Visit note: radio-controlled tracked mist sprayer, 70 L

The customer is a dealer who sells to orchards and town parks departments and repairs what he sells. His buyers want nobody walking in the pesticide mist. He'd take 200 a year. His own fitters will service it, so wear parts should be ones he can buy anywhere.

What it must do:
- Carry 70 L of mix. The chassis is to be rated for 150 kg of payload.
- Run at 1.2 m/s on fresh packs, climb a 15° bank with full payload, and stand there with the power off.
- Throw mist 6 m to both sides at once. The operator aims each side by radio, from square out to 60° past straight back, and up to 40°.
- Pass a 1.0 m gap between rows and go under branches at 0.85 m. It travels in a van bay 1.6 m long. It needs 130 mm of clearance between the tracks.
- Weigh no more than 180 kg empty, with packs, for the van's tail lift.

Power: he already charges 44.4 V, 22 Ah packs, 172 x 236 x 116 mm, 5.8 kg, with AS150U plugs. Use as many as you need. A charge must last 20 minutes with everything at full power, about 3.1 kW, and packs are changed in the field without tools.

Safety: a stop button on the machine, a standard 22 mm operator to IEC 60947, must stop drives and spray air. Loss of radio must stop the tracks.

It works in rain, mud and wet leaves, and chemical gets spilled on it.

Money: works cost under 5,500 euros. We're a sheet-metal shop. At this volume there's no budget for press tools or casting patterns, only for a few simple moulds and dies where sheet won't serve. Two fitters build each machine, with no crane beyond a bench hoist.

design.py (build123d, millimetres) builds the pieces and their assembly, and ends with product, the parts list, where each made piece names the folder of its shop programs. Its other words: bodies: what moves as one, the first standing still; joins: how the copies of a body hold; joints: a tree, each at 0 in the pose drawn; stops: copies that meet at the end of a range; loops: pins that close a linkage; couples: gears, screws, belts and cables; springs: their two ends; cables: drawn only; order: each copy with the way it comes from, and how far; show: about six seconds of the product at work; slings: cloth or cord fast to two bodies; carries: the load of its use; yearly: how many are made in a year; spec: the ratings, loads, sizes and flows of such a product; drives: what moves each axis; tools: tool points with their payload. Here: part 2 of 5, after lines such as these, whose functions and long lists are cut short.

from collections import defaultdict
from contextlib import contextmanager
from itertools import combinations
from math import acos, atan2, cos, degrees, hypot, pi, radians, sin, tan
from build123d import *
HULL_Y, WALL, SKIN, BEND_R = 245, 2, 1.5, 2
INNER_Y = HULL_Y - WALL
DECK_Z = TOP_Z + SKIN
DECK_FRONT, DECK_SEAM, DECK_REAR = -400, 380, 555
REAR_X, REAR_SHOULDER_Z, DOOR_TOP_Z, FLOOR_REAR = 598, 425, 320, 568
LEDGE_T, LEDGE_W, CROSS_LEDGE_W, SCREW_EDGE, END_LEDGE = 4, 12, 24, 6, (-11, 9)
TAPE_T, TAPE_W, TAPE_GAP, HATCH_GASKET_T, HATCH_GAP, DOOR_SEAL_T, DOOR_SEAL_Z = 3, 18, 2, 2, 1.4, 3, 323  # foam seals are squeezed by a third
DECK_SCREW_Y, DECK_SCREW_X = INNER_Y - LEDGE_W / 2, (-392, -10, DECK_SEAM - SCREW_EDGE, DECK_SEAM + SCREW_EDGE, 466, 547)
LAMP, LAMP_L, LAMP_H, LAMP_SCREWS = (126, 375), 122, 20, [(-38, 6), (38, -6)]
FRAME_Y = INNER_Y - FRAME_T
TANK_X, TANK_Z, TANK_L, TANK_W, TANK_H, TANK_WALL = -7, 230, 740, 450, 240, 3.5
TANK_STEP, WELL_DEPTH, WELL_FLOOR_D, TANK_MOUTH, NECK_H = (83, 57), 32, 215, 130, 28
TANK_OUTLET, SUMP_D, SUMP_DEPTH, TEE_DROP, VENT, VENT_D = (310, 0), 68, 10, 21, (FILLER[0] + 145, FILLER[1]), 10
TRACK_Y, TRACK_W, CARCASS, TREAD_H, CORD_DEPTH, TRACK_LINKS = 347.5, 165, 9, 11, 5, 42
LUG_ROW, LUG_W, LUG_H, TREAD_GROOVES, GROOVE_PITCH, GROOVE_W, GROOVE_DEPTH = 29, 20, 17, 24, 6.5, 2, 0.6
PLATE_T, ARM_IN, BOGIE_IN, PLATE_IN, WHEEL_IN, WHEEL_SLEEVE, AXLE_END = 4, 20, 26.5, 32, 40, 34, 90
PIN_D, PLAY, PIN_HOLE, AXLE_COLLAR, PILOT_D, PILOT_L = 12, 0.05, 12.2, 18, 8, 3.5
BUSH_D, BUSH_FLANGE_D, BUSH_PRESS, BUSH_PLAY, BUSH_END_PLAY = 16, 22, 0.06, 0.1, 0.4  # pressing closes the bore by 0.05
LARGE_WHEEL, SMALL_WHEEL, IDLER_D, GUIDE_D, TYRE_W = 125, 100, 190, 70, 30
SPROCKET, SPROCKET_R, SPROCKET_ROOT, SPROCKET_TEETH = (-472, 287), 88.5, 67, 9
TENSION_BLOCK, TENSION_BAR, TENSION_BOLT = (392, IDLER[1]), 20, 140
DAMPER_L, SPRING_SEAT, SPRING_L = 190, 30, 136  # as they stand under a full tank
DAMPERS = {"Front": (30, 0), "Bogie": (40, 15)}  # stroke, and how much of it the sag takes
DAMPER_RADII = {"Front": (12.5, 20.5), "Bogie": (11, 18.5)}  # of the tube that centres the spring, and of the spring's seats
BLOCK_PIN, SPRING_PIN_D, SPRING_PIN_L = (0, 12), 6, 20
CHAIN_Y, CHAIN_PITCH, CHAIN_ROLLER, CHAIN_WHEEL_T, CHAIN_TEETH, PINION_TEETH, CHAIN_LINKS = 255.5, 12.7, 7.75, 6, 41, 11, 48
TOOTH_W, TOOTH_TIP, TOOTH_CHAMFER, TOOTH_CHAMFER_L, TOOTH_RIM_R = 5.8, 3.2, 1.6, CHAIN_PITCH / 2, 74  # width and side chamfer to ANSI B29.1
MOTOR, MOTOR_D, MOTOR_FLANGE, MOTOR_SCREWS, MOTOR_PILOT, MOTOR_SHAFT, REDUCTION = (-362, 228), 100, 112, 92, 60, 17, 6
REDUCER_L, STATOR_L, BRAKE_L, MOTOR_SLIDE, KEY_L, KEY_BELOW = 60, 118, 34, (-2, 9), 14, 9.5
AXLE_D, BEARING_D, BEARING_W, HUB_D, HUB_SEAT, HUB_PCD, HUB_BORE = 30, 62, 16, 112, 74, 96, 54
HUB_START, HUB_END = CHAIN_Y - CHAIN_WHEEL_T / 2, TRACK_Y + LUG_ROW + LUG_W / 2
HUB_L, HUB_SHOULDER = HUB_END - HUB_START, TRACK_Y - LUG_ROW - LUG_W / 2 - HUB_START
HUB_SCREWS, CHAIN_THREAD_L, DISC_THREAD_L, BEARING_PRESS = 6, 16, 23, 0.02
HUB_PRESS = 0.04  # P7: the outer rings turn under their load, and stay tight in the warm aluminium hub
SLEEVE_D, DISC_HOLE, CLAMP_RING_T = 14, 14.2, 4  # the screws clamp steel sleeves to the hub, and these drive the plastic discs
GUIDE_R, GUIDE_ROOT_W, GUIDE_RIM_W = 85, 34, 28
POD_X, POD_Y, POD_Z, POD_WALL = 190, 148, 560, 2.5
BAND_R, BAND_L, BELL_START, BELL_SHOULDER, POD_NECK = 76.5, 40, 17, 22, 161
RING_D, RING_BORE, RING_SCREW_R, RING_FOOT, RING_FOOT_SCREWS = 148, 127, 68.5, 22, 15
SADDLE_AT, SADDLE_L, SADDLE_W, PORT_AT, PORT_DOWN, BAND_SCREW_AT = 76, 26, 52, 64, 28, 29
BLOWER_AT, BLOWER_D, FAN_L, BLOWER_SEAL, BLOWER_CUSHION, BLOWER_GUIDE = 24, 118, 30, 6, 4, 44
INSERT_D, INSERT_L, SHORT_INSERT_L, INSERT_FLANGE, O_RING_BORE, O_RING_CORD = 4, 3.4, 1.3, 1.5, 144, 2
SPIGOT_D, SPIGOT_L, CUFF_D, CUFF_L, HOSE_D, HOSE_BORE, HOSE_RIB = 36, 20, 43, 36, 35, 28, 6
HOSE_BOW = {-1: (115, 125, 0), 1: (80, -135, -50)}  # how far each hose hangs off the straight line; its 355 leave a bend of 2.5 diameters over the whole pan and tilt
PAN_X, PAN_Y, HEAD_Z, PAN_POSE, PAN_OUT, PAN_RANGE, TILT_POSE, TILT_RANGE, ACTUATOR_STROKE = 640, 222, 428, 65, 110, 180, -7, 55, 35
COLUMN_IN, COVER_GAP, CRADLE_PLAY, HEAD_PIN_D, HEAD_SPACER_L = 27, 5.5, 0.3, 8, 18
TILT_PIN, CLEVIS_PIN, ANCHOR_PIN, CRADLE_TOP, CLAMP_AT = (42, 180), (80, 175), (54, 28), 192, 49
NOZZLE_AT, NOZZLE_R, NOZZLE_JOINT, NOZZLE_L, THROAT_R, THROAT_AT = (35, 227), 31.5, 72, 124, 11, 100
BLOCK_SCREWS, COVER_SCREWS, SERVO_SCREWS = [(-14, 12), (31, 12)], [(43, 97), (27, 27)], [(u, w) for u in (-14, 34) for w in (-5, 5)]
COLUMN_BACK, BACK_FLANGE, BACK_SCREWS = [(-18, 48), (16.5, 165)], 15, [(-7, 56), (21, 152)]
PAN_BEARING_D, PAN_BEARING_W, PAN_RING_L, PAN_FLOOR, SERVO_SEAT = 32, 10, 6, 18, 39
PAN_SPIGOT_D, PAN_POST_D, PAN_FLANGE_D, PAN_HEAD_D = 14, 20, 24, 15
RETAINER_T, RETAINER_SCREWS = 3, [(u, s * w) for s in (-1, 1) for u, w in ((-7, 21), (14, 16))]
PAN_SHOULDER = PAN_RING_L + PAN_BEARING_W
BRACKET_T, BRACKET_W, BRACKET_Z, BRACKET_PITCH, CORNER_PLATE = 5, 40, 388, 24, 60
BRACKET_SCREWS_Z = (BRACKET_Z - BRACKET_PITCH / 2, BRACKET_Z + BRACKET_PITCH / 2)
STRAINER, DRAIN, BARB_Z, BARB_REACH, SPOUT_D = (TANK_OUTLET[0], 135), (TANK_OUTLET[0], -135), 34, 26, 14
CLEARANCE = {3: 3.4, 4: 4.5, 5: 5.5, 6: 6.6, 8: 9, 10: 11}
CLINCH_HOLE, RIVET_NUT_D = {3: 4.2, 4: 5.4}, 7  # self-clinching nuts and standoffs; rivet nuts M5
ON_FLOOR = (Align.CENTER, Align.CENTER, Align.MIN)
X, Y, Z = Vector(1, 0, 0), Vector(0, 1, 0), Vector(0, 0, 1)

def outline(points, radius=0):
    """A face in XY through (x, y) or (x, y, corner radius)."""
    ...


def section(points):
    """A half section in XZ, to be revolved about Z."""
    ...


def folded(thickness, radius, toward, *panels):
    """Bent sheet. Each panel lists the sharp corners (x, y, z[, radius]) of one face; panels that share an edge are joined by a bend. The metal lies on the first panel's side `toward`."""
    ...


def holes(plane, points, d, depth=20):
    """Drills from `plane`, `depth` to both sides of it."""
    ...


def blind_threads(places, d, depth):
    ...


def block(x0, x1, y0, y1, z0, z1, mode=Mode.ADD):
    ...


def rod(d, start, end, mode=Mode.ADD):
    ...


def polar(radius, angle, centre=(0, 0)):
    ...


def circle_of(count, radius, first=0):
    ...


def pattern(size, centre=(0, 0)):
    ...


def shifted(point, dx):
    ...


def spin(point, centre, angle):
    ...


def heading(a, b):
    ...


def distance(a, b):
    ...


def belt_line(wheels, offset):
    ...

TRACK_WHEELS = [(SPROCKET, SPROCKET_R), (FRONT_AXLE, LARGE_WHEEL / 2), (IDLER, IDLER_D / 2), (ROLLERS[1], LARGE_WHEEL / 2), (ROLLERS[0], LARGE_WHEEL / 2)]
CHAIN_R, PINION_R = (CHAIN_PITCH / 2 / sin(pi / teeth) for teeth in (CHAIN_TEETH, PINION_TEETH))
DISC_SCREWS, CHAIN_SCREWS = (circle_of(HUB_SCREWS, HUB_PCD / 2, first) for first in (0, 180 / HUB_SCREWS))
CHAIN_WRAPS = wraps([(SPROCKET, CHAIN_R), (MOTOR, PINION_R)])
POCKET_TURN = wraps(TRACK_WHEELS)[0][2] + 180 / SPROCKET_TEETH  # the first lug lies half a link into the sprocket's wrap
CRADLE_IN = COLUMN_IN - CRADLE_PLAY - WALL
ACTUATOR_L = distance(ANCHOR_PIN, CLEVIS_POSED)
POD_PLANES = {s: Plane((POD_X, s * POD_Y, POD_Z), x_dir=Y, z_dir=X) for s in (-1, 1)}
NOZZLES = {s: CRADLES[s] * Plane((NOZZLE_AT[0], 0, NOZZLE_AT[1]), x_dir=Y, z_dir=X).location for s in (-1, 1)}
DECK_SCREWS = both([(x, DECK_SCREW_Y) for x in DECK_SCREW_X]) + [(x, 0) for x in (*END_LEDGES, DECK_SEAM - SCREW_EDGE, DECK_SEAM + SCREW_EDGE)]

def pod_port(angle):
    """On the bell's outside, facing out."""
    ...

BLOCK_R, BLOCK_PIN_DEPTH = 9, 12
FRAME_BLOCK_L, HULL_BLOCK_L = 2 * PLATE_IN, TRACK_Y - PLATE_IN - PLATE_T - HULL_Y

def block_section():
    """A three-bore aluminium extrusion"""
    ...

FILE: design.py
def make_block(length):
    """Drilled at both ends for a spring pin"""
    with BuildPart() as spacer:
        extrude(block_section(), amount=length, dir=Z)
        with Locations(Pos(*BLOCK_PIN, length), Pos(*BLOCK_PIN) * Rot(180, 0, 0)):
            radius = SPRING_PIN_D / 2
            add(Solid.revolve(section([(0, 0), (radius, 0), (radius, -BLOCK_PIN_DEPTH), (0, -BLOCK_PIN_DEPTH - 0.6 * radius)]), 360, Axis.Z), mode=Mode.SUBTRACT)
    return spacer.part


def make_frame_block():
    return make_block(FRAME_BLOCK_L)


def make_hull_block():
    return make_block(HULL_BLOCK_L)


def make_tension_block():
    with BuildPart() as bar:
        Box(TENSION_BAR, TENSION_BAR, 2 * PLATE_IN, align=ON_FLOOR)
        blind_threads([Pos(0, 0, 2 * PLATE_IN), Rot(180, 0, 0)], 8, 14)
        holes(Plane.YZ, [(0, PLATE_IN)], 10)
    return bar.part


# Pins, tapped at both ends: diameter, length between the shoulders, length of the pilot that each end has in its plate, thread, thread depth
PINS = {"Plate tie": (PIN_D - PLAY, 2 * PLATE_IN, PILOT_L, 6, 14), "Pivot pin": (PIN_D - BUSH_PLAY, 2 * PLATE_IN, PILOT_L, 6, 16), "Bogie pin": (PIN_D - BUSH_PLAY, 2 * BOGIE_IN, PILOT_L, 6, 16),
        "Arm tie": (PIN_D - PLAY, 2 * ARM_IN, PILOT_L, 6, 14), "Head pin": (HEAD_PIN_D - PLAY, 2 * COLUMN_IN, 0, 4, 8), "Clevis pin": (HEAD_PIN_D - PLAY, 2 * CRADLE_IN, 0, 4, 8),
        "Sprocket axle": (AXLE_D - 0.04, 2 * HUB_END - 1, 0, 10, 24)}
# Rings: outside, bore, length
RINGS = {"Arm wheel spacer": (AXLE_COLLAR, PIN_HOLE, WHEEL_IN - ARM_IN - PLATE_T), "Bogie wheel spacer": (AXLE_COLLAR, PIN_HOLE, WHEEL_IN - BOGIE_IN - PLATE_T),
         "Roller spacer": (AXLE_COLLAR, PIN_HOLE, WHEEL_IN - PLATE_IN - PLATE_T), "Axle spacer": (38, AXLE_D + 0.3, HUB_START - HULL_Y), "Bearing spacer": (38, AXLE_D + 0.3, HUB_L - 2 * BEARING_W),
         "End washer": (38, 10.5, 4), "Sprocket sleeve": (SLEEVE_D, CLEARANCE[8], HUB_L - HUB_SHOULDER), "Pan ring": (PAN_FLANGE_D, PAN_POST_D + 0.5, PAN_RING_L),
         "Actuator spacer": (12, HEAD_PIN_D + 0.2, HEAD_SPACER_L), "Cover spacer": (7, CLEARANCE[3], COVER_GAP), "Pod spacer": (7, CLEARANCE[3], 6)}
# Wheel axles: half the collar's length
AXLES = {"Arm axle": ARM_IN, "Bogie axle": BOGIE_IN, "Roller axle": PLATE_IN}
# Flanged bushes: the flange fills the gap to the next plate, but for the plates' tolerance and paint
BUSHES = {"Arm bush": PLATE_IN - ARM_IN - PLATE_T - BUSH_END_PLAY, "Bogie bush": BOGIE_IN - ARM_IN - PLATE_T - BUSH_END_PLAY}
CHAMFER, RING_EDGE = 0.4, 0.3


def barrel(d, start, end, edge=CHAMFER):
    """Half section of a cylinder with both edges broken."""
    return [(d / 2 - edge, start), (d / 2, start + edge), (d / 2, end - edge), (d / 2 - edge, end)]


def pin_end(name):
    """From a pin's tip to its barrel: (radius, distance beyond the shoulder)."""
    d, _, pilot, *_ = PINS[name]
    radius = (PILOT_D - 2 * PLAY) / 2
    return [(radius - 0.3, pilot), (radius, pilot - 0.3), (radius, 0)] * bool(pilot) + [(d / 2 - CHAMFER, 0), (d / 2, -CHAMFER)]


def make_pin(name):
    _, length, pilot, thread, depth = PINS[name]
    end = pin_end(name)
    with BuildPart() as pin:
        revolve(section([(0, -pilot), *[(r, -z) for r, z in end], *[(r, length + z) for r, z in end[::-1]], (0, length + pilot)]), Axis.Z)
        blind_threads([Pos(0, 0, length + pilot), Pos(0, 0, -pilot) * Rot(180, 0, 0)], thread, depth)
    return pin.part


def make_ring(name):
    d, bore, length = RINGS[name]
    with BuildPart() as ring:
        revolve(section([(bore / 2, 0), *barrel(d, 0, length, RING_EDGE), (bore / 2, length)]), Axis.Z)
    return ring.part


AXLE_SEAT_END, AXLE_THREAD = WHEEL_IN + WHEEL_SLEEVE - 3, 10


def axle_profile(name):
    """From the middle to one end: collar, wheel seat, thread relief, M10."""
    collar, seat = AXLES[name], (PIN_D - PLAY) / 2
    return [(AXLE_COLLAR / 2, collar - CHAMFER), (AXLE_COLLAR / 2 - CHAMFER, collar), (seat, collar), (seat, AXLE_SEAT_END - CHAMFER), (seat - CHAMFER, AXLE_SEAT_END), (4, AXLE_SEAT_END),
            (4, AXLE_SEAT_END + 3), (AXLE_THREAD / 2, AXLE_SEAT_END + 3), (AXLE_THREAD / 2, AXLE_END - 1), (AXLE_THREAD / 2 - 1, AXLE_END)]


def make_axle(name):
    half = axle_profile(name)
    with BuildPart() as axle:
        revolve(section([(0, -AXLE_END), *[(r, -z) for r, z in half[::-1]], *half, (0, AXLE_END)]), Axis.Z)
    return axle.part


def bush_profile(name):
    flange, seat = BUSHES[name], (BUSH_D + BUSH_PRESS) / 2
    return [(BUSH_D / 2 - CHAMFER, -PLATE_T), (seat, -PLATE_T + CHAMFER), (seat, 0), (BUSH_FLANGE_D / 2, 0), (BUSH_FLANGE_D / 2, flange - CHAMFER), (BUSH_FLANGE_D / 2 - CHAMFER, flange)]


def make_bush(name):
    with BuildPart() as bush:
        revolve(section([(PIN_D / 2, -PLATE_T), *bush_profile(name), (PIN_D / 2, BUSHES[name])]), Axis.Z)
    return bush.part


HUB_OUTSIDE = [(HUB_SEAT / 2 - 0.5, 0), (HUB_SEAT / 2, 0.5), (HUB_SEAT / 2, CHAIN_WHEEL_T), *barrel(HUB_D, CHAIN_WHEEL_T, HUB_SHOULDER, 0.5), (HUB_SEAT / 2, HUB_SHOULDER), (HUB_SEAT / 2, HUB_L - 1), (HUB_SEAT / 2 - 1, HUB_L)]
HUB_SEAT_R = (BEARING_D - HUB_PRESS) / 2
HUB_INSIDE = [(HUB_SEAT_R + 0.5, HUB_L), (HUB_SEAT_R, HUB_L - 0.5), (HUB_SEAT_R, HUB_L - BEARING_W), (HUB_BORE / 2, HUB_L - BEARING_W), (HUB_BORE / 2, BEARING_W), (HUB_SEAT_R, BEARING_W),
              (HUB_SEAT_R, 0.5), (HUB_SEAT_R + 0.5, 0)]


def make_sprocket_hub():
    with BuildPart() as hub:
        revolve(section(HUB_OUTSIDE + HUB_INSIDE), Axis.Z)  # seats for two sealed 6206 bearings
        blind_threads([Pos(*p, HUB_SHOULDER) for p in DISC_SCREWS], 8, DISC_THREAD_L)
        blind_threads([Pos(*p, CHAIN_WHEEL_T) * Rot(180, 0, 0) for p in CHAIN_SCREWS], 8, CHAIN_THREAD_L)
    return hub.part


def make_sprocket_disc():
    """A lug pocket lies on +x."""
    with BuildPart() as disc:
        with BuildSketch():
            Circle(SPROCKET_R)
            with PolarLocations(0, SPROCKET_TEETH):
                add(outline([(SPROCKET_ROOT, -11, 5.5), (SPROCKET_R + 4, -18), (SPROCKET_R + 4, 18), (SPROCKET_ROOT, 11, 5.5)]), mode=Mode.SUBTRACT)
            Circle(HUB_SEAT / 2 + 0.15, mode=Mode.SUBTRACT)
        extrude(amount=LUG_W)
        holes(Plane.XY, DISC_SCREWS, DISC_HOLE, LUG_W + 1)
    return disc.part


SPACER_L, SPACER_BORE = 2 * LUG_ROW - LUG_W, HUB_SEAT + 0.3
SPACER_SIDE = [(SPROCKET_ROOT - 3, 0), (SPROCKET_R - LUG_H, (SPACER_L - GUIDE_ROOT_W) / 2), (GUIDE_R, (SPACER_L - GUIDE_RIM_W) / 2)]


def make_sprocket_spacer():
    """Its rim runs between the two rows of lugs, with 2 of play to each, and keeps the track on the discs"""
    bore = SPACER_BORE / 2
    with BuildPart() as spacer:
        revolve(section([(bore, 0), *SPACER_SIDE, *[(r, SPACER_L - z) for r, z in SPACER_SIDE[::-1]], (bore, SPACER_L)]), Axis.Z)
        holes(Plane.XY, DISC_SCREWS, DISC_HOLE, SPACER_L + 1)
    return spacer.part


def make_clamp_ring():
    """Ties the sleeves' outer ends and keeps the discs on."""
    with BuildPart() as ring:
        with BuildSketch():
            Circle(HUB_D / 2 + 2)
            Circle(HUB_SEAT / 2 + 0.5, mode=Mode.SUBTRACT)
        extrude(amount=CLAMP_RING_T)
        holes(Plane.XY, DISC_SCREWS, 8.4)
    return ring.part


def chain_teeth(teeth, radius):
    """Outline of a chain wheel with a roller seat on +x: seats, straight flanks and tips."""
    seat, tip, edges = CHAIN_ROLLER / 2 + 0.1, radius + TOOTH_TIP, []
    flank = 62 - 90 / teeth
    for k in range(teeth):
        turn = lambda p, more=0: spin(p, (0, 0), 360 * (k + more) / teeth)
        root = polar(seat, 180 - flank, (radius, 0))
        top = polar((tip - root[0]) / sin(radians(flank)), 90 - flank, root)
        edges += [Edge.make_line(turn((top[0], -top[1])), turn((root[0], -root[1]))), Edge.make_three_point_arc(turn((root[0], -root[1])), turn((radius - seat, 0)), turn(root)),
                  Edge.make_line(turn(root), turn(top)), Edge.make_line(turn(top), turn((top[0], -top[1]), 1))]
    return Face(Wire(edges))


def tooth_side():
    """From the chain wheel's face out past the tips: (radius, depth under that face). The chamfer leads the chain's plates on."""
    relief, start, run = (CHAIN_WHEEL_T - TOOTH_W) / 2, CHAIN_R + TOOTH_TIP - TOOTH_CHAMFER_L, TOOTH_CHAMFER_L + 0.5
    return [(TOOTH_RIM_R, 0), (TOOTH_RIM_R + CHAMFER, relief), (start, relief), (start + run, relief + TOOTH_CHAMFER * run / TOOTH_CHAMFER_L)]


def make_chain_wheel(turned=True):
    with BuildPart() as wheel:
        with BuildSketch():
            add(Rot(0, 0, heading(SPROCKET, chain_pins()[1][0][0]) - POCKET_TURN) * chain_teeth(CHAIN_TEETH, CHAIN_R))
            Circle(HUB_SEAT / 2 + 0.15, mode=Mode.SUBTRACT)
        extrude(amount=CHAIN_WHEEL_T)
        if turned:
            revolve(section([(0, 0), *tooth_side(), *[(r, CHAIN_WHEEL_T - z) for r, z in tooth_side()[::-1]], (0, CHAIN_WHEEL_T)]), Axis.Z, mode=Mode.INTERSECT)
        holes(Plane.XY, CHAIN_SCREWS, CLEARANCE[8])
    return wheel.part


# ================================================================ Blower pods
COVER_OUTSIDE = [(0, 12), (28, 12, 20), (63, 0, 3), (75.6, 0, 3), (BAND_R - 0.2, BAND_L - 4), (BAND_R + 0.6, BAND_L - 3), (BAND_R + 0.7, BAND_L)]
COVER_INSIDE = [(74.4, BAND_L), (73.5, POD_WALL, 1), (63.4, POD_WALL, 1), (28.4, 12 + POD_WALL, 20), (0, 12 + POD_WALL)]
BELL_LAP = [(72.3, BELL_START), (72.4, BELL_SHOULDER)]  # seat of the O-ring, which the cover squeezes by 22%
BELL_OUTSIDE = [(73.4, BELL_SHOULDER), (71, 122, 62), (28, 154, 6), (26.5, POD_NECK, 1), (SPIGOT_D / 2, POD_NECK), (SPIGOT_D / 2 - 0.2, POD_NECK + SPIGOT_L - 1), (SPIGOT_D / 2 - 0.8, POD_NECK + SPIGOT_L)]
BELL_INSIDE = [(15.4, POD_NECK + SPIGOT_L), (15.8, POD_NECK - POD_WALL, 2), (24.4, POD_NECK - POD_WALL, 1), (25.8, 152.5, 8), (68.5, 120.7, 59.5), (71, BELL_START)]
BAND_SCREWS, RING_SCREW_PIN = (90, 210, 330), [(0, -1), (1.25, -1), (1.1, 12), (0, 12)]
# Inserts in the bell: angle, distance along it, radius of the outer end. The last one ties the bell to its saddle
BELL_INSERTS = [(angle, BAND_SCREW_AT, 74) for angle in BAND_SCREWS] + [(270, SADDLE_AT, 72.85)]
SEAL_LIP = BLOWER_AT - 2 / 3 * BLOWER_SEAL


def make_pod_cover(drilled=True):
    with BuildPart() as cover:
        revolve(section(COVER_OUTSIDE + COVER_INSIDE), Axis.Z)
        # Lip that squeezes the blower's foam seal by a third and parts intake from pressure side
        revolve(section([(39, 9.5), (41, 9), (40.8, SEAL_LIP), (39.2, SEAL_LIP)]), Axis.Z)
        with PolarLocations(RING_SCREW_R, 6):
            add(Solid.revolve(section([(0, 1.5), (3.2, 1.5), (3, 14), (0, 14)]), 360, Axis.Z))
        with PolarLocations(RING_SCREW_R, 6):
            add(Solid.revolve(section(RING_SCREW_PIN), 360, Axis.Z), mode=Mode.SUBTRACT)
        with BuildSketch():
            with PolarLocations(18, 20):
                SlotOverall(17, 2.2, rotation=20)
            with PolarLocations(5.5, 6):
                Circle(1.5)
        extrude(amount=16, mode=Mode.SUBTRACT)
        if drilled:
            for angle in BAND_SCREWS:
                rod(CLEARANCE[3], (*polar(70, angle), BAND_SCREW_AT), (*polar(80, angle), BAND_SCREW_AT), Mode.SUBTRACT)
    return cover.part


def make_pod_bell(drilled=True):
    seat = BLOWER_AT + FAN_L + 0.9 * BLOWER_CUSHION
    with BuildPart() as bell:
        with BuildSketch(Plane.XY.offset(BLOWER_GUIDE)):  # stepped ribs that centre and seat the blower
            with PolarLocations(62.5, 6):
                Rectangle(21, 1)
        extrude(amount=140 - BLOWER_GUIDE, taper=-0.55)
        revolve(section([(0, BLOWER_GUIDE - 1), (BLOWER_D / 2 + 0.5, BLOWER_GUIDE - 1), (BLOWER_D / 2 + 0.2, seat), (0, seat)]), Axis.Z, mode=Mode.SUBTRACT)
        revolve(section([(0, BELL_SHOULDER), *[(r - 1, z, *rest) for r, z, *rest in BELL_OUTSIDE[:3]], (20, POD_NECK - 2), (0, POD_NECK - 2)]), Axis.Z, mode=Mode.INTERSECT)
        revolve(section(BELL_LAP + BELL_OUTSIDE + BELL_INSIDE), Axis.Z)
        if drilled:
            for angle, z, _ in BELL_INSERTS:
                rod(INSERT_D, (*polar(68, angle), z), (*polar(80, angle), z), Mode.SUBTRACT)
            for angle in (-PORT_DOWN, 180 + PORT_DOWN):
                holes(pod_port(angle), [(0, 0)], 10, 5)
    return bell.part


def make_blower_seal():
    """Closed-cell EPDM round the blower's intake"""
    with BuildPart() as seal:
        with BuildSketch():
            Circle(48)
            Circle(32, mode=Mode.SUBTRACT)
        extrude(amount=BLOWER_SEAL)
    return seal.part


def make_blower_cushion():
    """Lies on the blower's rim, outside the holes that its air leaves by. Two tabs fill gaps between the bell's ribs and take the motor's torque"""
    flank = 360 / 6 + 0.8
    with BuildPart() as cushion:
        with BuildSketch():
            Circle(BLOWER_D / 2 + 7)
            with PolarLocations(0, 2):
                add(outline([polar(20, -flank), polar(160, -flank), polar(160, flank), polar(20, flank)]), mode=Mode.SUBTRACT)
            Circle(BLOWER_D / 2)
            Circle(52, mode=Mode.SUBTRACT)
        extrude(amount=BLOWER_CUSHION)
    return cushion.part


def make_pod_ring():
    """The pod's front foot; in the pod's coordinates."""
    deck, half = DECK_Z - POD_Z, RING_FOOT_SCREWS + 10
    with BuildPart() as ring:
        add(folded(WALL, BEND_R, -Z, [(-half, deck, 0), (half, deck, 0), (half, -60, 0), (-half, -60, 0)], [(-half, deck, 0), (half, deck, 0), (half, deck, -RING_FOOT, 5), (-half, deck, -RING_FOOT, 5)]))
        with BuildSketch():
            Circle(RING_D / 2)
        extrude(amount=-WALL)
        holes(Plane.XY, [(0, 0)], RING_BORE, 3)
        holes(Plane.XY, circle_of(6, RING_SCREW_R), 3.2, 3)
        holes(Plane.XZ.offset(-deck), [(k * RING_FOOT_SCREWS, 7 - RING_FOOT) for k in (-1, 1)], CLEARANCE[4], 3)
    return ring.part


def make_pod_saddle():
    """The pod's rear foot: a channel whose legs are hollowed to the bell."""
    half, high = SADDLE_L / 2, 15
    leg = lambda x: [(x, -SADDLE_W / 2, 0), (x, SADDLE_W / 2, 0), (x, SADDLE_W / 2, high), (x, -SADDLE_W / 2, high)]
    with BuildPart() as saddle:
        add(folded(SKIN, BEND_R, Z, [(-half, -SADDLE_W / 2, 0), (-half, SADDLE_W / 2, 0), (half, SADDLE_W / 2, 0), (half, -SADDLE_W / 2, 0)], leg(-half), leg(half)))
        for x, radius in ((-half, 72.42), (half, 71.83)):
            holes(Plane.YZ.offset(x), [(0, POD_Z - DECK_Z)], 2 * radius, 3)
        holes(Plane.XY, [(0, k * RING_FOOT_SCREWS) for k in (-1, 1)], CLEARANCE[4], 2)
        holes(Plane.XY, [(0, 0)], CLEARANCE[3], 2)
    return saddle.part


# ================================================================ Nozzles and heads
LAP = 9
NOZZLE_SCREWS, NOZZLE_SCREW_AT = (0, 180), NOZZLE_JOINT - LAP / 2
BODY_OUTSIDE = [(SPIGOT_D / 2 - 0.8, 0), (SPIGOT_D / 2 - 0.2, 1), (SPIGOT_D / 2, SPIGOT_L), (25, SPIGOT_L, 3), (NOZZLE_R - 0.7, 34, 16), (NOZZLE_R, NOZZLE_JOINT)]
BODY_INSIDE = [(30.42, NOZZLE_JOINT), (30.32, NOZZLE_JOINT - LAP), (28.9, NOZZLE_JOINT - LAP), (28.3, 34.5, 13), (23.4, SPIGOT_L + 2.4, 1), (15.8, SPIGOT_L + 2.4, 2), (15.4, 0)]
CONE_OUTSIDE = [(30.1, NOZZLE_JOINT - LAP + 0.2), (30.2, NOZZLE_JOINT), (NOZZLE_R, NOZZLE_JOINT), (NOZZLE_R - 0.8, 88, 60), (22, NOZZLE_L, 1.5), (18.5, NOZZLE_L, 1), (THROAT_R + 0.1, THROAT_AT + 8), (THROAT_R, THROAT_AT)]
CONE_INSIDE = [(THROAT_R + 2, THROAT_AT), (THROAT_R + 2.2, THROAT_AT + 7.5), (19.4, NOZZLE_L - 3), (20.4, NOZZLE_L - 3), (28.3, 87.7, 58), (28.9, NOZZLE_JOINT - LAP + 0.2)]


def nozzle_holes(d):
    for angle in NOZZLE_SCREWS:
        rod(d, (*polar(NOZZLE_R - 5, angle), NOZZLE_SCREW_AT), (*polar(NOZZLE_R + 1, angle), NOZZLE_SCREW_AT), Mode.SUBTRACT)


def make_nozzle_body(drilled=True):
    with BuildPart() as body:
        revolve(section(BODY_OUTSIDE + BODY_INSIDE), Axis.Z)
        with PolarLocations(0, 6, 30):  # grip flutes
            add(Solid.make_loft([Wire.make_polygon([(r, -w, z), (40, -w - 2, z), (40, w + 2, z), (r, w, z)]) for r, w, z in ((29.4, 2, 24), (30.1, 1.4, 60))]), mode=Mode.SUBTRACT)
        if drilled:
            nozzle_holes(CLEARANCE[3])
    return body.part


def make_nozzle_cone(drilled=True):
    with BuildPart() as cone:
        revolve(section(CONE_OUTSIDE + CONE_INSIDE), Axis.Z)
        if drilled:
            nozzle_holes(INSERT_D)
    return cone.part


CONNECTOR_D, CONNECTOR_AT, CONNECTOR_L, JET_THREAD = 10, -5, 20, 5  # along the jet, from the throat


def make_swirl_insert():
    """Six slanted vanes spin the air round the jet; the cup behind them takes the tube's connector"""
    cup = CONNECTOR_D / 2 + 0.05
    with BuildPart() as insert:
        with PolarLocations(0, 6):
            add(Solid.make_loft([Wire.make_polygon([(3.5, y - 0.5, z), (9.8, 2 * y - 0.5, z), (9.8, 2 * y + 0.5, z), (3.5, y + 0.5, z)]) for y, z in ((-1.2, -1.5), (1.2, 6.5))]))
        revolve(section([(9.6, -2), (THROAT_R + 2, -2), (THROAT_R + 2, 0), (THROAT_R - 0.1, 0), (THROAT_R - 0.1, 7), (9.6, 7)]), Axis.Z)
        revolve(section([(2.7, CONNECTOR_AT), (cup, CONNECTOR_AT), (cup, CONNECTOR_AT - 8), (cup + 1.2, CONNECTOR_AT - 8), (cup + 1.2, CONNECTOR_AT + 0.5), (4.6, -2), (4.6, 7), (2.7, 7)]), Axis.Z)
    return insert.part


JET_FLATS, JET_BORE, JET_ORIFICE, JET_TAIL, JET_SEAT, JET_TIP = 11, 2, 1.5, -11, 7, 15

JET_BORE_END, JET_THREAD_END = JET_SEAT + 2, CONNECTOR_AT + 2
JET_SHANK = [(JET_THREAD / 2 - 0.5, JET_TAIL), (JET_THREAD / 2, JET_TAIL + 0.5), (JET_THREAD / 2, JET_SEAT), (6.5, JET_SEAT)]
JET_NOSE = [(2.5, JET_TIP), (6.5, JET_TIP - 4.5)]


def make_jet():
    """Screws into the tube's connector from the mouth, with sealing tape, and comes out with a socket."""
    with BuildPart() as jet:
        with BuildSketch(Plane.XY.offset(JET_TAIL)):
            RegularPolygon(JET_FLATS / 2, 6, major_radius=False)
        extrude(amount=JET_TIP - JET_TAIL)
        revolve(section([*JET_SHANK, *JET_NOSE[::-1], (JET_ORIFICE / 2, JET_TIP), (JET_ORIFICE / 2, JET_BORE_END + 0.15), (JET_BORE / 2, JET_BORE_END), (JET_BORE / 2, JET_TAIL)]), Axis.Z, mode=Mode.INTERSECT)
    return jet.part


def make_head_bracket():
    """The origin lies on the pan axis, on the bracket's top."""
    wall, half, under = REAR_X + WALL - PAN_X, BRACKET_W / 2, BRACKET_SCREWS_Z[0] - 12 - HEAD_Z
    with BuildPart() as bracket:
        add(folded(BRACKET_T, 1.5 * BRACKET_T, -Z, [(wall, -half, 0), (wall, half, 0), (18, half, 0, 14), (18, -half, 0, 14)], [(wall, -half, 0), (wall, half, 0), (wall, half, under, 4), (wall, -half, under, 4)]))
        with BuildSketch():
            Circle(PAN_SPIGOT_D / 2 + 0.15)
            with Locations((POST_FLAT + 0.15, 0)):  # the flat that clocks the post
                Rectangle(2, PAN_SPIGOT_D, align=(Align.MIN, Align.CENTER), mode=Mode.SUBTRACT)
        extrude(amount=-BRACKET_T, mode=Mode.SUBTRACT)
        holes(Plane.YZ.offset(wall), [(0, z - HEAD_Z) for z in BRACKET_SCREWS_Z], CLEARANCE[6], BRACKET_T + 1)
    return bracket.part


# The post's foot and step stay 0.5 short, so that its screw clamps bearing and ring to the bracket.
POST_FOOT, POST_STEP, POST_TOP, POST_FLAT, POST_THREAD_L, POST_SEAT_R = 0.5 - BRACKET_T, 0.5, PAN_FLOOR + 8, 6, 14, (PAN_POST_D - 0.01) / 2
POST_LOWER = [(PAN_SPIGOT_D / 2 - CHAMFER, POST_FOOT), (PAN_SPIGOT_D / 2, POST_FOOT + CHAMFER), (PAN_SPIGOT_D / 2, POST_STEP), (POST_SEAT_R - CHAMFER, POST_STEP), (POST_SEAT_R, POST_STEP + CHAMFER),
              (POST_SEAT_R, PAN_SHOULDER), (PAN_FLANGE_D / 2, PAN_SHOULDER)]
POST_UPPER = [(PAN_FLANGE_D / 2, PAN_FLOOR), (PAN_HEAD_D / 2, PAN_FLOOR), (PAN_HEAD_D / 2, POST_TOP - CHAMFER), (PAN_HEAD_D / 2 - CHAMFER, POST_TOP)]


def make_pan_post():
    """Stands still on the bracket; the servo's shaft is fixed in its head, so the servo carries the column round"""
    with BuildPart() as post:
        revolve(section([(0, POST_FOOT), *POST_LOWER, *POST_UPPER, (3, POST_TOP), (3, PAN_FLOOR), (0, PAN_FLOOR - 1.8)]), Axis.Z)
        block(POST_FLAT, PAN_SPIGOT_D, -5, 5, POST_FOOT, POST_STEP, Mode.SUBTRACT)
        blind_threads([Pos(0, 0, POST_FOOT) * Rot(180, 0, 0)], 8, POST_THREAD_L)
        rod(4, (0, 0, PAN_FLOOR + 4), (PAN_HEAD_D, 0, PAN_FLOOR + 4), Mode.SUBTRACT)
    return post.part


PAN_BLOCK_ENDS, PAN_CHANNEL, PAN_BORE, PAN_BORE_TOP = (-19, 39), (-11.5, 31.5), 27, PAN_FLOOR + 1


def make_pan_block():
    with BuildPart() as pan:
        block(*PAN_BLOCK_ENDS, -COLUMN_IN, COLUMN_IN, PAN_RING_L, SERVO_SEAT)
        block(*PAN_CHANNEL, -COLUMN_IN, COLUMN_IN, PAN_FLOOR, SERVO_SEAT, Mode.SUBTRACT)
        holes(Plane.XY, [(0, 0)], PAN_BORE, PAN_BORE_TOP)
        holes(Plane.XY, [(0, 0)], PAN_BEARING_D - BEARING_PRESS, PAN_SHOULDER)  # seat for a 3804 double-row bearing
        chamfer(pan.faces().sort_by(Axis.Z)[0].inner_wires()[0].edges(), CHAMFER)
        blind_threads([Pos(*p, SERVO_SEAT) for p in SERVO_SCREWS], 3, 7)
        blind_threads([Pos(*p, PAN_RING_L) * Rot(180, 0, 0) for p in RETAINER_SCREWS], 3, 6)
        blind_threads([Plane((u, s * COLUMN_IN, h), z_dir=Y * s) for s in (-1, 1) for u, h in BLOCK_SCREWS], 4, 9)
    return pan.part


def make_bearing_retainer():
    """Shuts the pan bearing's outer ring in its seat"""
    with BuildPart() as retainer:
        with BuildSketch():
            RectangleRounded(-2 * PAN_BLOCK_ENDS[0], 2 * (COLUMN_IN - 1), 3)
        extrude(amount=RETAINER_T)
        holes(Plane.XY, [(0, 0)], PAN_BORE)
        holes(Plane.XY, RETAINER_SCREWS, CLEARANCE[3])
    return retainer.part


def channel(thickness, half, side):
    """A sheet channel; its inside is `half` wide to each side, and its web joins the first two corners of `side`."""
    legs = [[(u, s * half, h, *r) for u, h, *r in side] for s in (-1, 1)]
    return folded(thickness, BEND_R, -Y, legs[0], [*legs[0][:2], *legs[1][1::-1]], legs[1])


COLUMN_SIDE = [*[shifted(p, -SKIN) for p in COLUMN_BACK], (28, 190, 8), (56, 190, 8), (60, 160, 10), (52, 125, 20), (66, 36, 10), (64, 16, 6), (40, 3, 6), (-26, 3, 4)]


def make_column_half():
    """One cheek of the column."""
    with BuildPart() as half:
        with BuildSketch():
            add(outline(COLUMN_SIDE))
        extrude(amount=WALL)
        holes(Plane.XY, [TILT_PIN, ANCHOR_PIN] + BLOCK_SCREWS, CLEARANCE[4])
        holes(Plane.XY, BACK_SCREWS, CLEARANCE[3])
        holes(Plane.XY, COVER_SCREWS, CLINCH_HOLE[3])
    return half.part


def make_column_back():
    forward = heading(*COLUMN_BACK) - 90
    with BuildPart() as back:
        add(channel(SKIN, COLUMN_IN - SKIN, COLUMN_BACK + [(*polar(BACK_FLANGE, forward, p), 3) for p in COLUMN_BACK[::-1]]))
        holes(Plane.XZ, BACK_SCREWS, CLINCH_HOLE[3], 40)
    return back.part


def make_actuator_cover():
    with BuildPart() as cover:
        add(channel(SKIN, COLUMN_IN + WALL + COVER_GAP, [(72, 17), (96, 127), (42, 131, 24), (18, 17, 4)]))
        holes(Plane.XZ, COVER_SCREWS, CLEARANCE[3], 40)
    return cover.part


def make_cradle():
    under = CRADLE_TOP - WALL
    with BuildPart() as cradle:
        add(channel(WALL, CRADLE_IN, [(32, under), (89, under), (89, 166, 6), (72, 166, 6), (62, 178, 5), (52, 171, 5), (32, 171, 7)]))
        holes(Plane.XZ, [TILT_PIN], HEAD_PIN_D, 40)
        holes(Plane.XZ, [CLEVIS_PIN], CLEARANCE[4], 40)
        holes(Plane.XY.offset(CRADLE_TOP), [(CLAMP_AT, 0)], CLEARANCE[6], 3)
    return cradle.part


# ================================================================ Bought units
def track_stations():
    """A place for each link, on the cord line; its y points into the loop."""
    cord = belt_line(TRACK_WHEELS, CORD_DEPTH)
    spots = [((k + 0.5) / TRACK_LINKS) for k in range(TRACK_LINKS)]
    return [Pos(cord.position_at(s)) * Rot(0, 0, heading((0, 0), tuple(cord.tangent_at(s)))) for s in spots]


def make_track():
    skin = CORD_DEPTH - CARCASS
    # Tread bar: place across, shift along, half length at the foot and at the top, height
    half_bar = [(TRACK_W / 2 - 0.5, 0, 8, 4, 3), (56, 0, 11, 5, TREAD_H - 1), (44, 0, 11, 5, TREAD_H), (20, 0, 11, 5, TREAD_H), (12, 8, 13, 7, TREAD_H)]
    rows = [(-s, *rest) for s, *rest in half_bar] + half_bar[::-1]
    bar = Solid.make_loft([Wire.make_polygon([(x - foot, skin + 4, s), (x + foot, skin + 4, s), (x + top, skin - high, s), (x - top, skin - high, s)]) for s, x, foot, top, high in rows], ruled=True)
    lug = Solid.extrude(outline([(-13, 1), (13, 1), (7, CORD_DEPTH + LUG_H), (-7, CORD_DEPTH + LUG_H)]), Z * LUG_W)
    links = track_stations()
    with BuildPart() as track:
        with BuildSketch():
            add(Face(belt_line(TRACK_WHEELS, CARCASS), [belt_line(TRACK_WHEELS, 0)]))
        extrude(amount=TRACK_W / 2, both=True)
        with BuildSketch(*[Plane.XY.offset((k - (TREAD_GROOVES - 1) / 2) * GROOVE_PITCH - GROOVE_W / 2) for k in range(TREAD_GROOVES)]):  # fine ribs between the bars
            add(Face(belt_line(TRACK_WHEELS, CARCASS + 1), [belt_line(TRACK_WHEELS, CARCASS - GROOVE_DEPTH)]))
        extrude(amount=GROOVE_W, mode=Mode.SUBTRACT)
        add([link * bar for link in links] + [link * Pos(0, 0, s * LUG_ROW - LUG_W / 2) * lug for link in links for s in (-1, 1)])
        with Locations(*[link * Pos(-24, 0, 0) for link in links]):
            Box(14, 30, 16, mode=Mode.SUBTRACT)
        block(-700, 700, -10, 0, -TRACK_W, TRACK_W, Mode.SUBTRACT)  # the bars flatten on the ground
    return track.part


def chain_pins():
    """The rollers: in the seats of both wheels, and evenly spread between them."""
    seated = []
    for (centre, radius, first, last), teeth in zip(CHAIN_WRAPS, (CHAIN_TEETH, PINION_TEETH)):
        count = int((last - first) * teeth / 360) + 1
        seated.append([polar(radius, (first + last) / 2 + (k - (count - 1) / 2) * 360 / teeth, centre) for k in range(count)])
    free = (CHAIN_LINKS - len(seated[0]) - len(seated[1])) // 2
    span = lambda a, b: [(a[0] + (b[0] - a[0]) * k / (free + 1), a[1] + (b[1] - a[1]) * k / (free + 1)) for k in range(1, free + 1)]
    return seated[0] + span(seated[0][-1], seated[1][0]) + seated[1] + span(seated[1][-1], seated[0][0]), seated


def make_chain():
    pins = chain_pins()[0]
    with BuildPart() as chain:
        for parity, inside in ((0, 3.2), (1, 4.9)):
            with BuildSketch(Plane.XY.offset(inside), Plane.XY.offset(-inside - 1.5)):
                for a, b in list(zip(pins, pins[1:] + pins[:1]))[parity::2]:
                    with Locations(((a[0] + b[0]) / 2, (a[1] + b[1]) / 2)):
                        SlotCenterToCenter(distance(a, b), 10.5, rotation=heading(a, b))
            extrude(amount=1.5)
        with Locations(*pins):
            Cylinder(CHAIN_ROLLER / 2, 12)
    return chain.part


def make_pinion():
    with BuildPart() as pinion:
        with BuildSketch():
            add(chain_teeth(PINION_TEETH, PINION_R))
        extrude(amount=CHAIN_WHEEL_T)
        rod(28, (0, 0, -10), (0, 0, 0))
        holes(Plane.XY, [(0, 0)], MOTOR_SHAFT)
        block(0, MOTOR_SHAFT / 2 + 2.3, -2.5, 2.5, -10, CHAIN_WHEEL_T, Mode.SUBTRACT)  # keyway, DIN 6885
    return pinion.part


# The gear motor's origin is the middle of its flange face; its shaft points to +z.
PINION_AT = HUB_START - FRAME_Y


def make_reducer_housing():
    with BuildPart() as housing:
        with BuildSketch():
            RectangleRounded(MOTOR_FLANGE, MOTOR_FLANGE, 10)
        extrude(amount=-10)
        revolve(section([(0, 4), (MOTOR_PILOT / 2 - 0.5, 4), (MOTOR_PILOT / 2, 3.5), (MOTOR_PILOT / 2, -4), (45, -4), (45, -REDUCER_L + 8), (MOTOR_D / 2, -REDUCER_L + 8), (MOTOR_D / 2, -REDUCER_L), (0, -REDUCER_L)]), Axis.Z)
        rod(20.1, (0, 0, -20), (0, 0, 4), Mode.SUBTRACT)
        rod(76, (0, 0, -REDUCER_L), (0, 0, -20), Mode.SUBTRACT)
        holes(Plane.XY, pattern((MOTOR_SCREWS, MOTOR_SCREWS)), 8, 11)
    return housing.part


def make_reducer_output():
    end = PINION_AT + CHAIN_WHEEL_T - 0.5
    with BuildPart() as output:
        revolve(section([(7, -50), (37, -50), (37, -20.2), (10, -20.2), (10, PINION_AT - 10), (MOTOR_SHAFT / 2, PINION_AT - 10), (MOTOR_SHAFT / 2, end), (0, end), (0, -32), (7, -32)]), Axis.Z)
        block(MOTOR_SHAFT / 2 - 3, MOTOR_SHAFT, -2.5, 2.5, PINION_AT - KEY_BELOW, PINION_AT - KEY_BELOW + KEY_L, Mode.SUBTRACT)
        rod(6, (0, 0, end - 14), (0, 0, end), Mode.SUBTRACT)
    return output.part


def make_key():
    with BuildPart() as key:
        Box(5, 5, KEY_L, align=(Align.MIN, Align.CENTER, Align.MIN))
    return key.part


def make_motor_stator():
    back = -REDUCER_L - STATOR_L
    with BuildPart() as stator:
        revolve(section([(7.55, -REDUCER_L), (MOTOR_D / 2, -REDUCER_L), (MOTOR_D / 2, back, 3), (7.55, back), (7.55, back + 12), (27.5, back + 12), (27.5, -REDUCER_L - 12), (7.55, -REDUCER_L - 12)]), Axis.Z)
        with BuildSketch(Plane.XY.offset(back + 14)):
            with PolarLocations(MOTOR_D / 2, 20):
                Rectangle(8, 6)
        extrude(amount=STATOR_L - 28, mode=Mode.SUBTRACT)
        block(-16, 16, 40, MOTOR_D / 2 + 8, back + 4, back + 36)  # socket for phases and Hall sensors
    return stator.part


def make_motor_rotor():
    back = -REDUCER_L - STATOR_L
    with BuildPart() as rotor:
        revolve(section([(0, -33), (6.5, -33), (6.5, -52), (7.5, -52), (7.5, -REDUCER_L - 12.2), (27, -REDUCER_L - 12.2), (27, back + 12.2), (7.5, back + 12.2), (7.5, back - 20), (0, back - 20)]), Axis.Z)
    return rotor.part


def make_motor_brake():
    back = -REDUCER_L - STATOR_L
    with BuildPart() as brake:
        revolve(section([(8, back), (44, back), (44, back - BRAKE_L, 4), (0, back - BRAKE_L), (0, back - 22), (8, back - 22)]), Axis.Z)
    return brake.part


# A wheel's origin is its middle; its outer face looks to +z.
def make_tyre(d, depth, near=-TYRE_W / 2, far=TYRE_W / 2):
    rim = d / 2 - depth
    wall = lambda z, inward: [(rim, z), (rim + 3, z), (rim + 3.8, z + 0.8 * inward), (rim + 4.6, z), (d / 2, z, 7)]  # with its moulded ring
    with BuildPart() as tyre:
        revolve(section(wall(near, 1) + wall(far, -1)[::-1]), Axis.Z)
    return tyre.part


def make_wheel_centre(d, depth):
    rim, half = d / 2 - depth, TYRE_W / 2
    side = [(14.05, half), (19, half, 1), (20, 5, 3), (rim - 5, 5, 3), (rim - 3, half + 0.5), (rim, half + 0.5)]
    with BuildPart() as centre:
        revolve(section(side + [(r, -z, *rest) for r, z, *rest in side[::-1]] + [(14.05, -7), (12, -7), (12, 7), (14.05, 7)]), Axis.Z)
    return centre.part


def make_wheel_bearings(length=WHEEL_SLEEVE, half=TYRE_W / 2):
    """Two sealed 6001 bearings on their spanner bush."""
    side = [(PIN_D / 2, length / 2), (8.5, length / 2), (8.5, half), (14, half), (14, 7.1), (8, 7.1)]
    with BuildPart() as bearings:
        revolve(section(side + [(r, -z) for r, z in side[::-1]]), Axis.Z)
    return bearings.part


IDLER_RIM, IDLER_FACE = 77, 23


def make_idler_centre():
    half = TYRE_W / 2
    with BuildPart() as centre:
        revolve(section([(14.05, half), (23, half + 3, 1), (24, 7), (IDLER_RIM - 5, 7), (IDLER_RIM - 4, IDLER_FACE + 0.5), (IDLER_RIM, IDLER_FACE + 0.5), (IDLER_RIM, -half), (IDLER_RIM - 4, -half), (IDLER_RIM - 5, 2),
                         (24, 2), (23, -half), (14.05, -half), (14.05, -7), (12, -7), (12, 7), (14.05, 7)]), Axis.Z)
        with BuildSketch(Plane.XY.offset(-half + 4)):  # six pairs of spokes
            with PolarLocations(0, 6, 20):
                for s in (-1, 1):
                    add(outline([(21, s * 3), (IDLER_RIM - 3, s * 5), (IDLER_RIM - 3, s * 8), (21, s * 6)]))
        extrude(amount=TYRE_W - 2)
    return centre.part


def make_guide_wheel():
    with BuildPart() as wheel:
        revolve(section([(14.05, 13), (GUIDE_D / 2, 13, 5), (GUIDE_D / 2, -13, 5), (14.05, -13), (14.05, -7), (12, -7), (12, 7), (14.05, 7)]), Axis.Z)
    return wheel.part


# A coil-over's origin is its lower eye; it stands along z, with its eyes along y.
PISTON_TOP, PISTON_L = 100, 13


def make_damper_body(kind):
    (stroke, sag), (tube_r, seat_r) = DAMPERS[kind], DAMPER_RADII[kind]
    top, foot = PISTON_TOP + sag, PISTON_TOP + sag - PISTON_L - stroke
    with BuildPart() as body:
        revolve(section([(0, 7), (8, 7), (tube_r, SPRING_SEAT - 6), (seat_r, SPRING_SEAT - 6), (seat_r, SPRING_SEAT), (tube_r, SPRING_SEAT), (tube_r, top + 6, 2), (4.05, top + 6), (4.05, top), (8.05, top),
                         (8.05, foot), (0, foot)]), Axis.Z)
        rod(22, (0, -8, 0), (0, 8, 0))
        rod(16, (0, -ARM_IN + 0.2, 0), (0, ARM_IN - 0.2, 0))
        holes(Plane.XZ, [(0, 0)], PIN_D, 30)
    return body.part


def make_damper_rod(kind):
    seat, seat_r = SPRING_SEAT + SPRING_L, DAMPER_RADII[kind][1]
    with BuildPart() as piston:
        revolve(section([(0, PISTON_TOP - PISTON_L), (8, PISTON_TOP - PISTON_L), (8, PISTON_TOP), (4, PISTON_TOP), (4, seat), (seat_r, seat), (seat_r, seat + 4), (9, seat + 8), (7, DAMPER_L - 7), (0, DAMPER_L - 7)]), Axis.Z)
        rod(22, (0, -8, DAMPER_L), (0, 8, DAMPER_L))
        rod(16, (0, -PLATE_IN + 0.2, DAMPER_L), (0, PLATE_IN - 0.2, DAMPER_L))
        holes(Plane.XZ, [(0, DAMPER_L)], PIN_D, 40)
    return piston.part


def make_coil(wire, outer, coils):
    """A compression spring at its fitted length, with ground ends."""
    path = Wire([Edge.make_helix(SPRING_L / coils, SPRING_L / coils, (outer - wire) / 2)])
    turn = Solid.sweep(Face(Wire.make_circle(wire / 2, Plane(path @ 0, z_dir=path % 0))), path, is_frenet=True)
    with BuildPart() as coil:
        add([Pos(0, 0, k * SPRING_L / coils) * turn for k in range(coils)])
        block(-outer, outer, -outer, outer, -wire, 0, Mode.SUBTRACT)
        block(-outer, outer, -outer, outer, SPRING_L, SPRING_L + wire, Mode.SUBTRACT)
    return coil.part


def make_blower_motor():
    with BuildPart() as motor:
        revolve(section([(20, 0), (BLOWER_D / 2, 0, 4), (BLOWER_D / 2, FAN_L, 2), (35, FAN_L), (35, FAN_L + 52, 6), (0, FAN_L + 52), (0, FAN_L + 46), (4.05, FAN_L + 46), (4.05, FAN_L + 38), (15.5, FAN_L + 38), (15.5, FAN_L),
                         (4.05, FAN_L), (4.05, FAN_L - 8), (BLOWER_D / 2 - 2, FAN_L - 8), (BLOWER_D / 2 - 2, 2), (20, 2)]), Axis.Z)
        holes(Plane.XY.offset(FAN_L - 4), circle_of(12, 44), 14, 5)  # the air leaves here, over the motor
    return motor.part


def make_blower_impeller():
    with BuildPart() as impeller:
        revolve(section([(0, 8), (7, 8), (7, 18), (50, 18), (50, 19.5), (7, 19.5), (7, FAN_L - 8.2), (4, FAN_L - 8.2), (4, FAN_L + 0.2), (15, FAN_L + 0.2), (15, FAN_L + 37.8), (4, FAN_L + 37.8), (4, FAN_L + 45), (0, FAN_L + 45)]), Axis.Z)
        with BuildSketch(Plane.XY.offset(4)):
            with PolarLocations(32, 9):
                Rectangle(34, 1, rotation=35)
        extrude(amount=14)
    return impeller.part


def hose_line(side):
    """The hose's centre line, from inside the pod's cuff to inside the nozzle's."""
    start = POD_PLANES[side].from_local_coords((0, 0, POD_NECK + SPIGOT_L + 1))
    end, mouth = ((NOZZLES[side] * Pos(0, 0, z)).position for z in (-1, 0))
    lead, way = CUFF_L - SPIGOT_L, mouth - end
    a, b = start + X * lead, end - way * lead
    return start, Edge.make_bezier(a, a + X * 60, (a + b) / 2 + HOSE_BOW[side], b - way * 110, b), end


def make_hose(side):
    start, line, end = hose_line(side)
    ribs = round(line.length / HOSE_RIB)
    stations = [Plane(line.position_at(k / (3 * ribs)), x_dir=Z.cross(line.tangent_at(k / (3 * ribs))), z_dir=line.tangent_at(k / (3 * ribs))) for k in range(3 * ribs + 1)]
    first, last = (Plane(p, x_dir=s.x_dir, z_dir=s.z_dir) for p, s in ((start, stations[0]), (end, stations[-1])))
    outside = [(first, HOSE_D)] + [(s, HOSE_D - 3.5 * (k % 3 == 2 and k < 3 * ribs - 1)) for k, s in enumerate(stations)] + [(last, HOSE_D)]
    inside = [(s, HOSE_BORE) for s in (first.offset(-1), *stations[::3], last.offset(1))]
    with BuildPart() as hose:
        add(Solid.make_loft([Wire.make_circle(d / 2, s) for s, d in outside], ruled=True))
        add(Solid.make_loft([Wire.make_circle(d / 2, s) for s, d in inside], ruled=True), mode=Mode.SUBTRACT)
    return hose.part


def make_cuff():
    with BuildPart() as cuff:
        revolve(section([(SPIGOT_D / 2 - 0.5, 0), (CUFF_D / 2 - 1.5, 0), (CUFF_D / 2 - 1.5, 13), (CUFF_D / 2, 13), (CUFF_D / 2, 26), (CUFF_D / 2 - 1.2, 27), (CUFF_D / 2 - 1.2, CUFF_L - 3), (CUFF_D / 2, CUFF_L - 2),
                         (CUFF_D / 2, CUFF_L), (HOSE_D / 2, CUFF_L), (HOSE_D / 2, SPIGOT_L + 1), (HOSE_BORE / 2, SPIGOT_L + 1), (HOSE_BORE / 2, SPIGOT_L), (SPIGOT_D / 2 - 0.7, SPIGOT_L)]), Axis.Z)
        with PolarLocations(CUFF_D / 2, 2):  # the outline of a catch on each side
            with Locations((0, 0, 20)):
                Box(2, 10, 8, mode=Mode.SUBTRACT)
            with Locations((-1, 0, 19)):
                Box(1.6, 6, 6)
    return cuff.part


def make_hose_clip():
    with BuildPart() as clip:
        revolve(section([(CUFF_D / 2 - 1.5, 0), (CUFF_D / 2 - 0.5, 0), (CUFF_D / 2 - 0.5, 9), (CUFF_D / 2 - 1.5, 9)]), Axis.Z)
        rod(8, (-9, -CUFF_D / 2 - 3, 4.5), (9, -CUFF_D / 2 - 3, 4.5))
    return clip.part


def make_nozzle_clamp():
    """A two-screw pipe clamp on a tapped boss; it stands on z = 0 with its bore along x."""
    high, bore = NOZZLE_AT[1] - CRADLE_TOP, CUFF_D - 3
    with BuildPart() as clamp:
        rod(bore + 4, (-5, 0, high), (5, 0, high))
        block(-5, 5, -31, 31, high - 2.5, high + 2.5)
        rod(11, (0, 0, 0), (0, 0, high - bore / 2))
        for y in (-27, 27):
            rod(7, (0, y, high - 6), (0, y, high + 6))
        holes(Plane.YZ, [(0, high)], bore)
        holes(Plane.XY, [(0, 0)], 6, 10)
    return clamp.part


def make_servo():
    """Standard 40 x 20 case, upside down; in the head's coordinates."""
    with BuildPart() as servo:
        block(-10, 30, -10, 10, SERVO_SEAT - 10, SERVO_SEAT + 27)
        block(-17, 37, -9, 9, SERVO_SEAT, SERVO_SEAT + 2.5)
        rod(13, (0, 0, POST_TOP + 1), (0, 0, SERVO_SEAT - 10))
        rod(6.1, (0, 0, POST_TOP), (0, 0, SERVO_SEAT - 4), Mode.SUBTRACT)
        rod(10.1, (0, 0, SERVO_SEAT - 8.1), (0, 0, SERVO_SEAT - 4), Mode.SUBTRACT)
        holes(Plane.XY.offset(SERVO_SEAT), SERVO_SCREWS, CLEARANCE[3], 3)
    return servo.part


def make_servo_output():
    with BuildPart() as output:
        rod(6, (0, 0, PAN_FLOOR + 0.5), (0, 0, SERVO_SEAT - 8))
        rod(10, (0, 0, SERVO_SEAT - 8), (0, 0, SERVO_SEAT - 4.1))
        block(2.5, 4, -4, 4, PAN_FLOOR, POST_TOP, Mode.SUBTRACT)
    return output.part


def make_actuator():
    eye = COLUMN_IN - HEAD_SPACER_L - 0.2
    with BuildPart() as actuator:
        rod(14, (0, -eye, 0), (0, eye, 0))
        block(-7, 7, -eye, eye, 0, 9)
        block(-10, 10, -20, 20, 9, 70)
        block(-8.5, 8.5, -8.5, 8.5, 70, 118)
        rod(10.1, (0, 0, 60), (0, 0, 118), Mode.SUBTRACT)
        holes(Plane.XZ, [(0, 0)], HEAD_PIN_D)
    return actuator.part


def make_actuator_rod():
    eye = CRADLE_IN - HEAD_SPACER_L - 0.2
    with BuildPart() as ram:
        rod(10, (0, 0, 60), (0, 0, ACTUATOR_L - 4))
        with BuildSketch(Plane.XY.offset(ACTUATOR_L - 22)):
            RegularPolygon(6.5, 6, major_radius=False)
        extrude(amount=6)
        rod(14, (0, -eye, ACTUATOR_L), (0, eye, ACTUATOR_L))
        holes(Plane.XZ, [(0, ACTUATOR_L)], HEAD_PIN_D)
    return ram.part


def make_lid_ring():
    with BuildPart() as ring:
        revolve(section([(60, -6), (TANK_MOUTH / 2 - 0.3, -6), (TANK_MOUTH / 2 - 0.3, 0), (90, 0), (90, 4, 1), (75, 4), (75, NECK_H), (66, NECK_H), (66, 4), (60, 4)]), Axis.Z)
    return ring.part


def make_lid():
    with BuildPart() as lid:
        revolve(section([(75, 9), (87, 9), (87, 13), (81, 14), (80, 31.5, 4), (50, 33, 3), (46, 19, 4), (0, 21), (0, 18), (48, 16, 4), (53, 30), (64, 29.5), (64, NECK_H), (75, NECK_H)]), Axis.Z)
        with PolarLocations(82.5, 12):
            with Locations((0, 0, 12)):
                Box(7, 4, 14, align=ON_FLOOR)
    return lid.part


def make_tank_outlet():
    """A tee with a barbed stem in its own grommet; it hangs under z = 0."""
    ends = [(0, s * BARB_REACH, -TEE_DROP) for s in (-1, 1)]
    with BuildPart() as outlet:
        revolve(section([(0, -28), (7, -28), (7, -4), (13, -4), (13, 0), (8, 0), (8, TANK_WALL), (8.4, TANK_WALL), (7.5, TANK_WALL + 3), (0, TANK_WALL + 3)]), Axis.Z)
        rod(10, *ends)
        rod(7, *ends, Mode.SUBTRACT)
        rod(9, (0, 0, -TEE_DROP), (0, 0, 10), Mode.SUBTRACT)
    return outlet.part


def make_tank_vent():
    """Its barbed stem hangs under z = 0; the float ball is inside."""
    stem = VENT_D / 2
    with BuildPart() as vent:
        revolve(section([(3, 4), (7, 4, 1), (7, 0), (stem, 0), (stem, -TANK_WALL), (stem + 0.4, -TANK_WALL), (stem - 0.5, -TANK_WALL - 2), (3, -TANK_WALL - 2)]), Axis.Z)
    return vent.part


def make_deck_seal():
    """Lengths of foam tape, butted on the ledges and pierced at the screws"""
    front = DECK_FRONT - 1.5
    with BuildPart() as tape:
        for y in (-DECK_SCREW_Y, DECK_SCREW_Y):
            block(front, DECK_REAR, y - LEDGE_W / 2, y + LEDGE_W / 2, 0, TAPE_T)
        for x in (front, DECK_SEAM - TAPE_W / 2, DECK_REAR - TAPE_W):
            block(x, x + TAPE_W, -INNER_Y, INNER_Y, 0, TAPE_T)
        holes(Plane.XY, DECK_SCREWS, 4.2)
    return tape.part


def make_panel_fitting(thread, head, high, reach, bore=0):
    """Anything that stands in a panel on z = 0, with its thread down."""
    with BuildPart() as fitting:
        revolve(section([(bore / 2, -reach), (thread / 2, -reach), (thread / 2, 0), (head / 2, 0), (head / 2, high, min(high / 2, head / 5)), (bore / 2, high)]), Axis.Z)
    return fitting.part


def make_elbow(bore):
    """The cable or tube leaves along +x."""
    with BuildPart() as elbow:
        revolve(section([(0, -9), (6, -9), (6, 0), (9.5, 0), (9.5, 14), (8, 15), (8, 24, 5), (0, 24)]), Axis.Z)
        rod(13, (0, 0, 17), (14, 0, 17))
        rod(bore, (0, 0, -9), (0, 0, 21), Mode.SUBTRACT)
        rod(bore, (0, 0, 17), (14, 0, 17), Mode.SUBTRACT)
    return elbow.part


def make_tube_connector():
    """The jet's thread starts on z = 0; the tube is pushed in from below."""
    with BuildPart() as connector:
        revolve(section([(JET_THREAD / 2, 0), (CONNECTOR_D / 2, 0), (CONNECTOR_D / 2, 3 - CONNECTOR_L), (4, 3 - CONNECTOR_L), (4, 1 - CONNECTOR_L), (CONNECTOR_D / 2, 1 - CONNECTOR_L), (CONNECTOR_D / 2, -CONNECTOR_L),
                         (3, -CONNECTOR_L), (3, -9), (2, -9), (2, -8), (JET_THREAD / 2, -8)]), Axis.Z)
    return connector.part


def make_grommet():
    with BuildPart() as grommet:
        revolve(section([(3, -4.5), (6.5, -4.5), (6.5, -2.9), (5, -2.9), (5, 0.1), (8, 0.1), (8, 3), (5.5, 8), (3, 8)]), Axis.Z)
    return grommet.part


def make_antenna():
    """A hinged antenna on its bulkhead socket, folded back."""
    knee = Vector(0, 0, 32)
    with BuildPart() as antenna:
        rod(6.35, (0, 0, -9), (0, 0, 0))
        revolve(section([(0, 0), (6, 0), (6, 3), (5, 4), (4.5, 28), (0, 28)]), Axis.Z)
        rod(10, knee - Y * 4, knee + Y * 4)
        with Locations(Plane(knee, z_dir=(cos(radians(8)), 0, sin(radians(8))))):
            add(Solid.revolve(section([(0, 0), (3.9, 0), (4.5, 10), (3.6, 78, 2), (0, 78)]), 360, Axis.Z))
    return antenna.part


def make_lamp(side):
    """A slim LED bar with a pointed inner end."""
    half = LAMP_L / 2
    with BuildPart() as lamp:
        with BuildSketch():
            add(outline([(side * x, y, r) for x, y, r in ((-half, -LAMP_H / 2, 8), (half + 4, -LAMP_H / 2, 2), (half - 10, LAMP_H / 2, 10), (-half, LAMP_H / 2, 8))]))
        extrude(amount=4)
        with GridLocations(11, 0, 6, 1):
            Cylinder(4, 5.5, align=ON_FLOOR)
        holes(Plane.XY, [(-side * x, y) for x, y in LAMP_SCREWS], CLEARANCE[3])
    return lamp.part


def foot_plate(screws, length, width):
    block(-length / 2, length / 2, -width / 2, width / 2, 0, 4)
    holes(Plane.XY, pattern(screws), CLEARANCE[4])
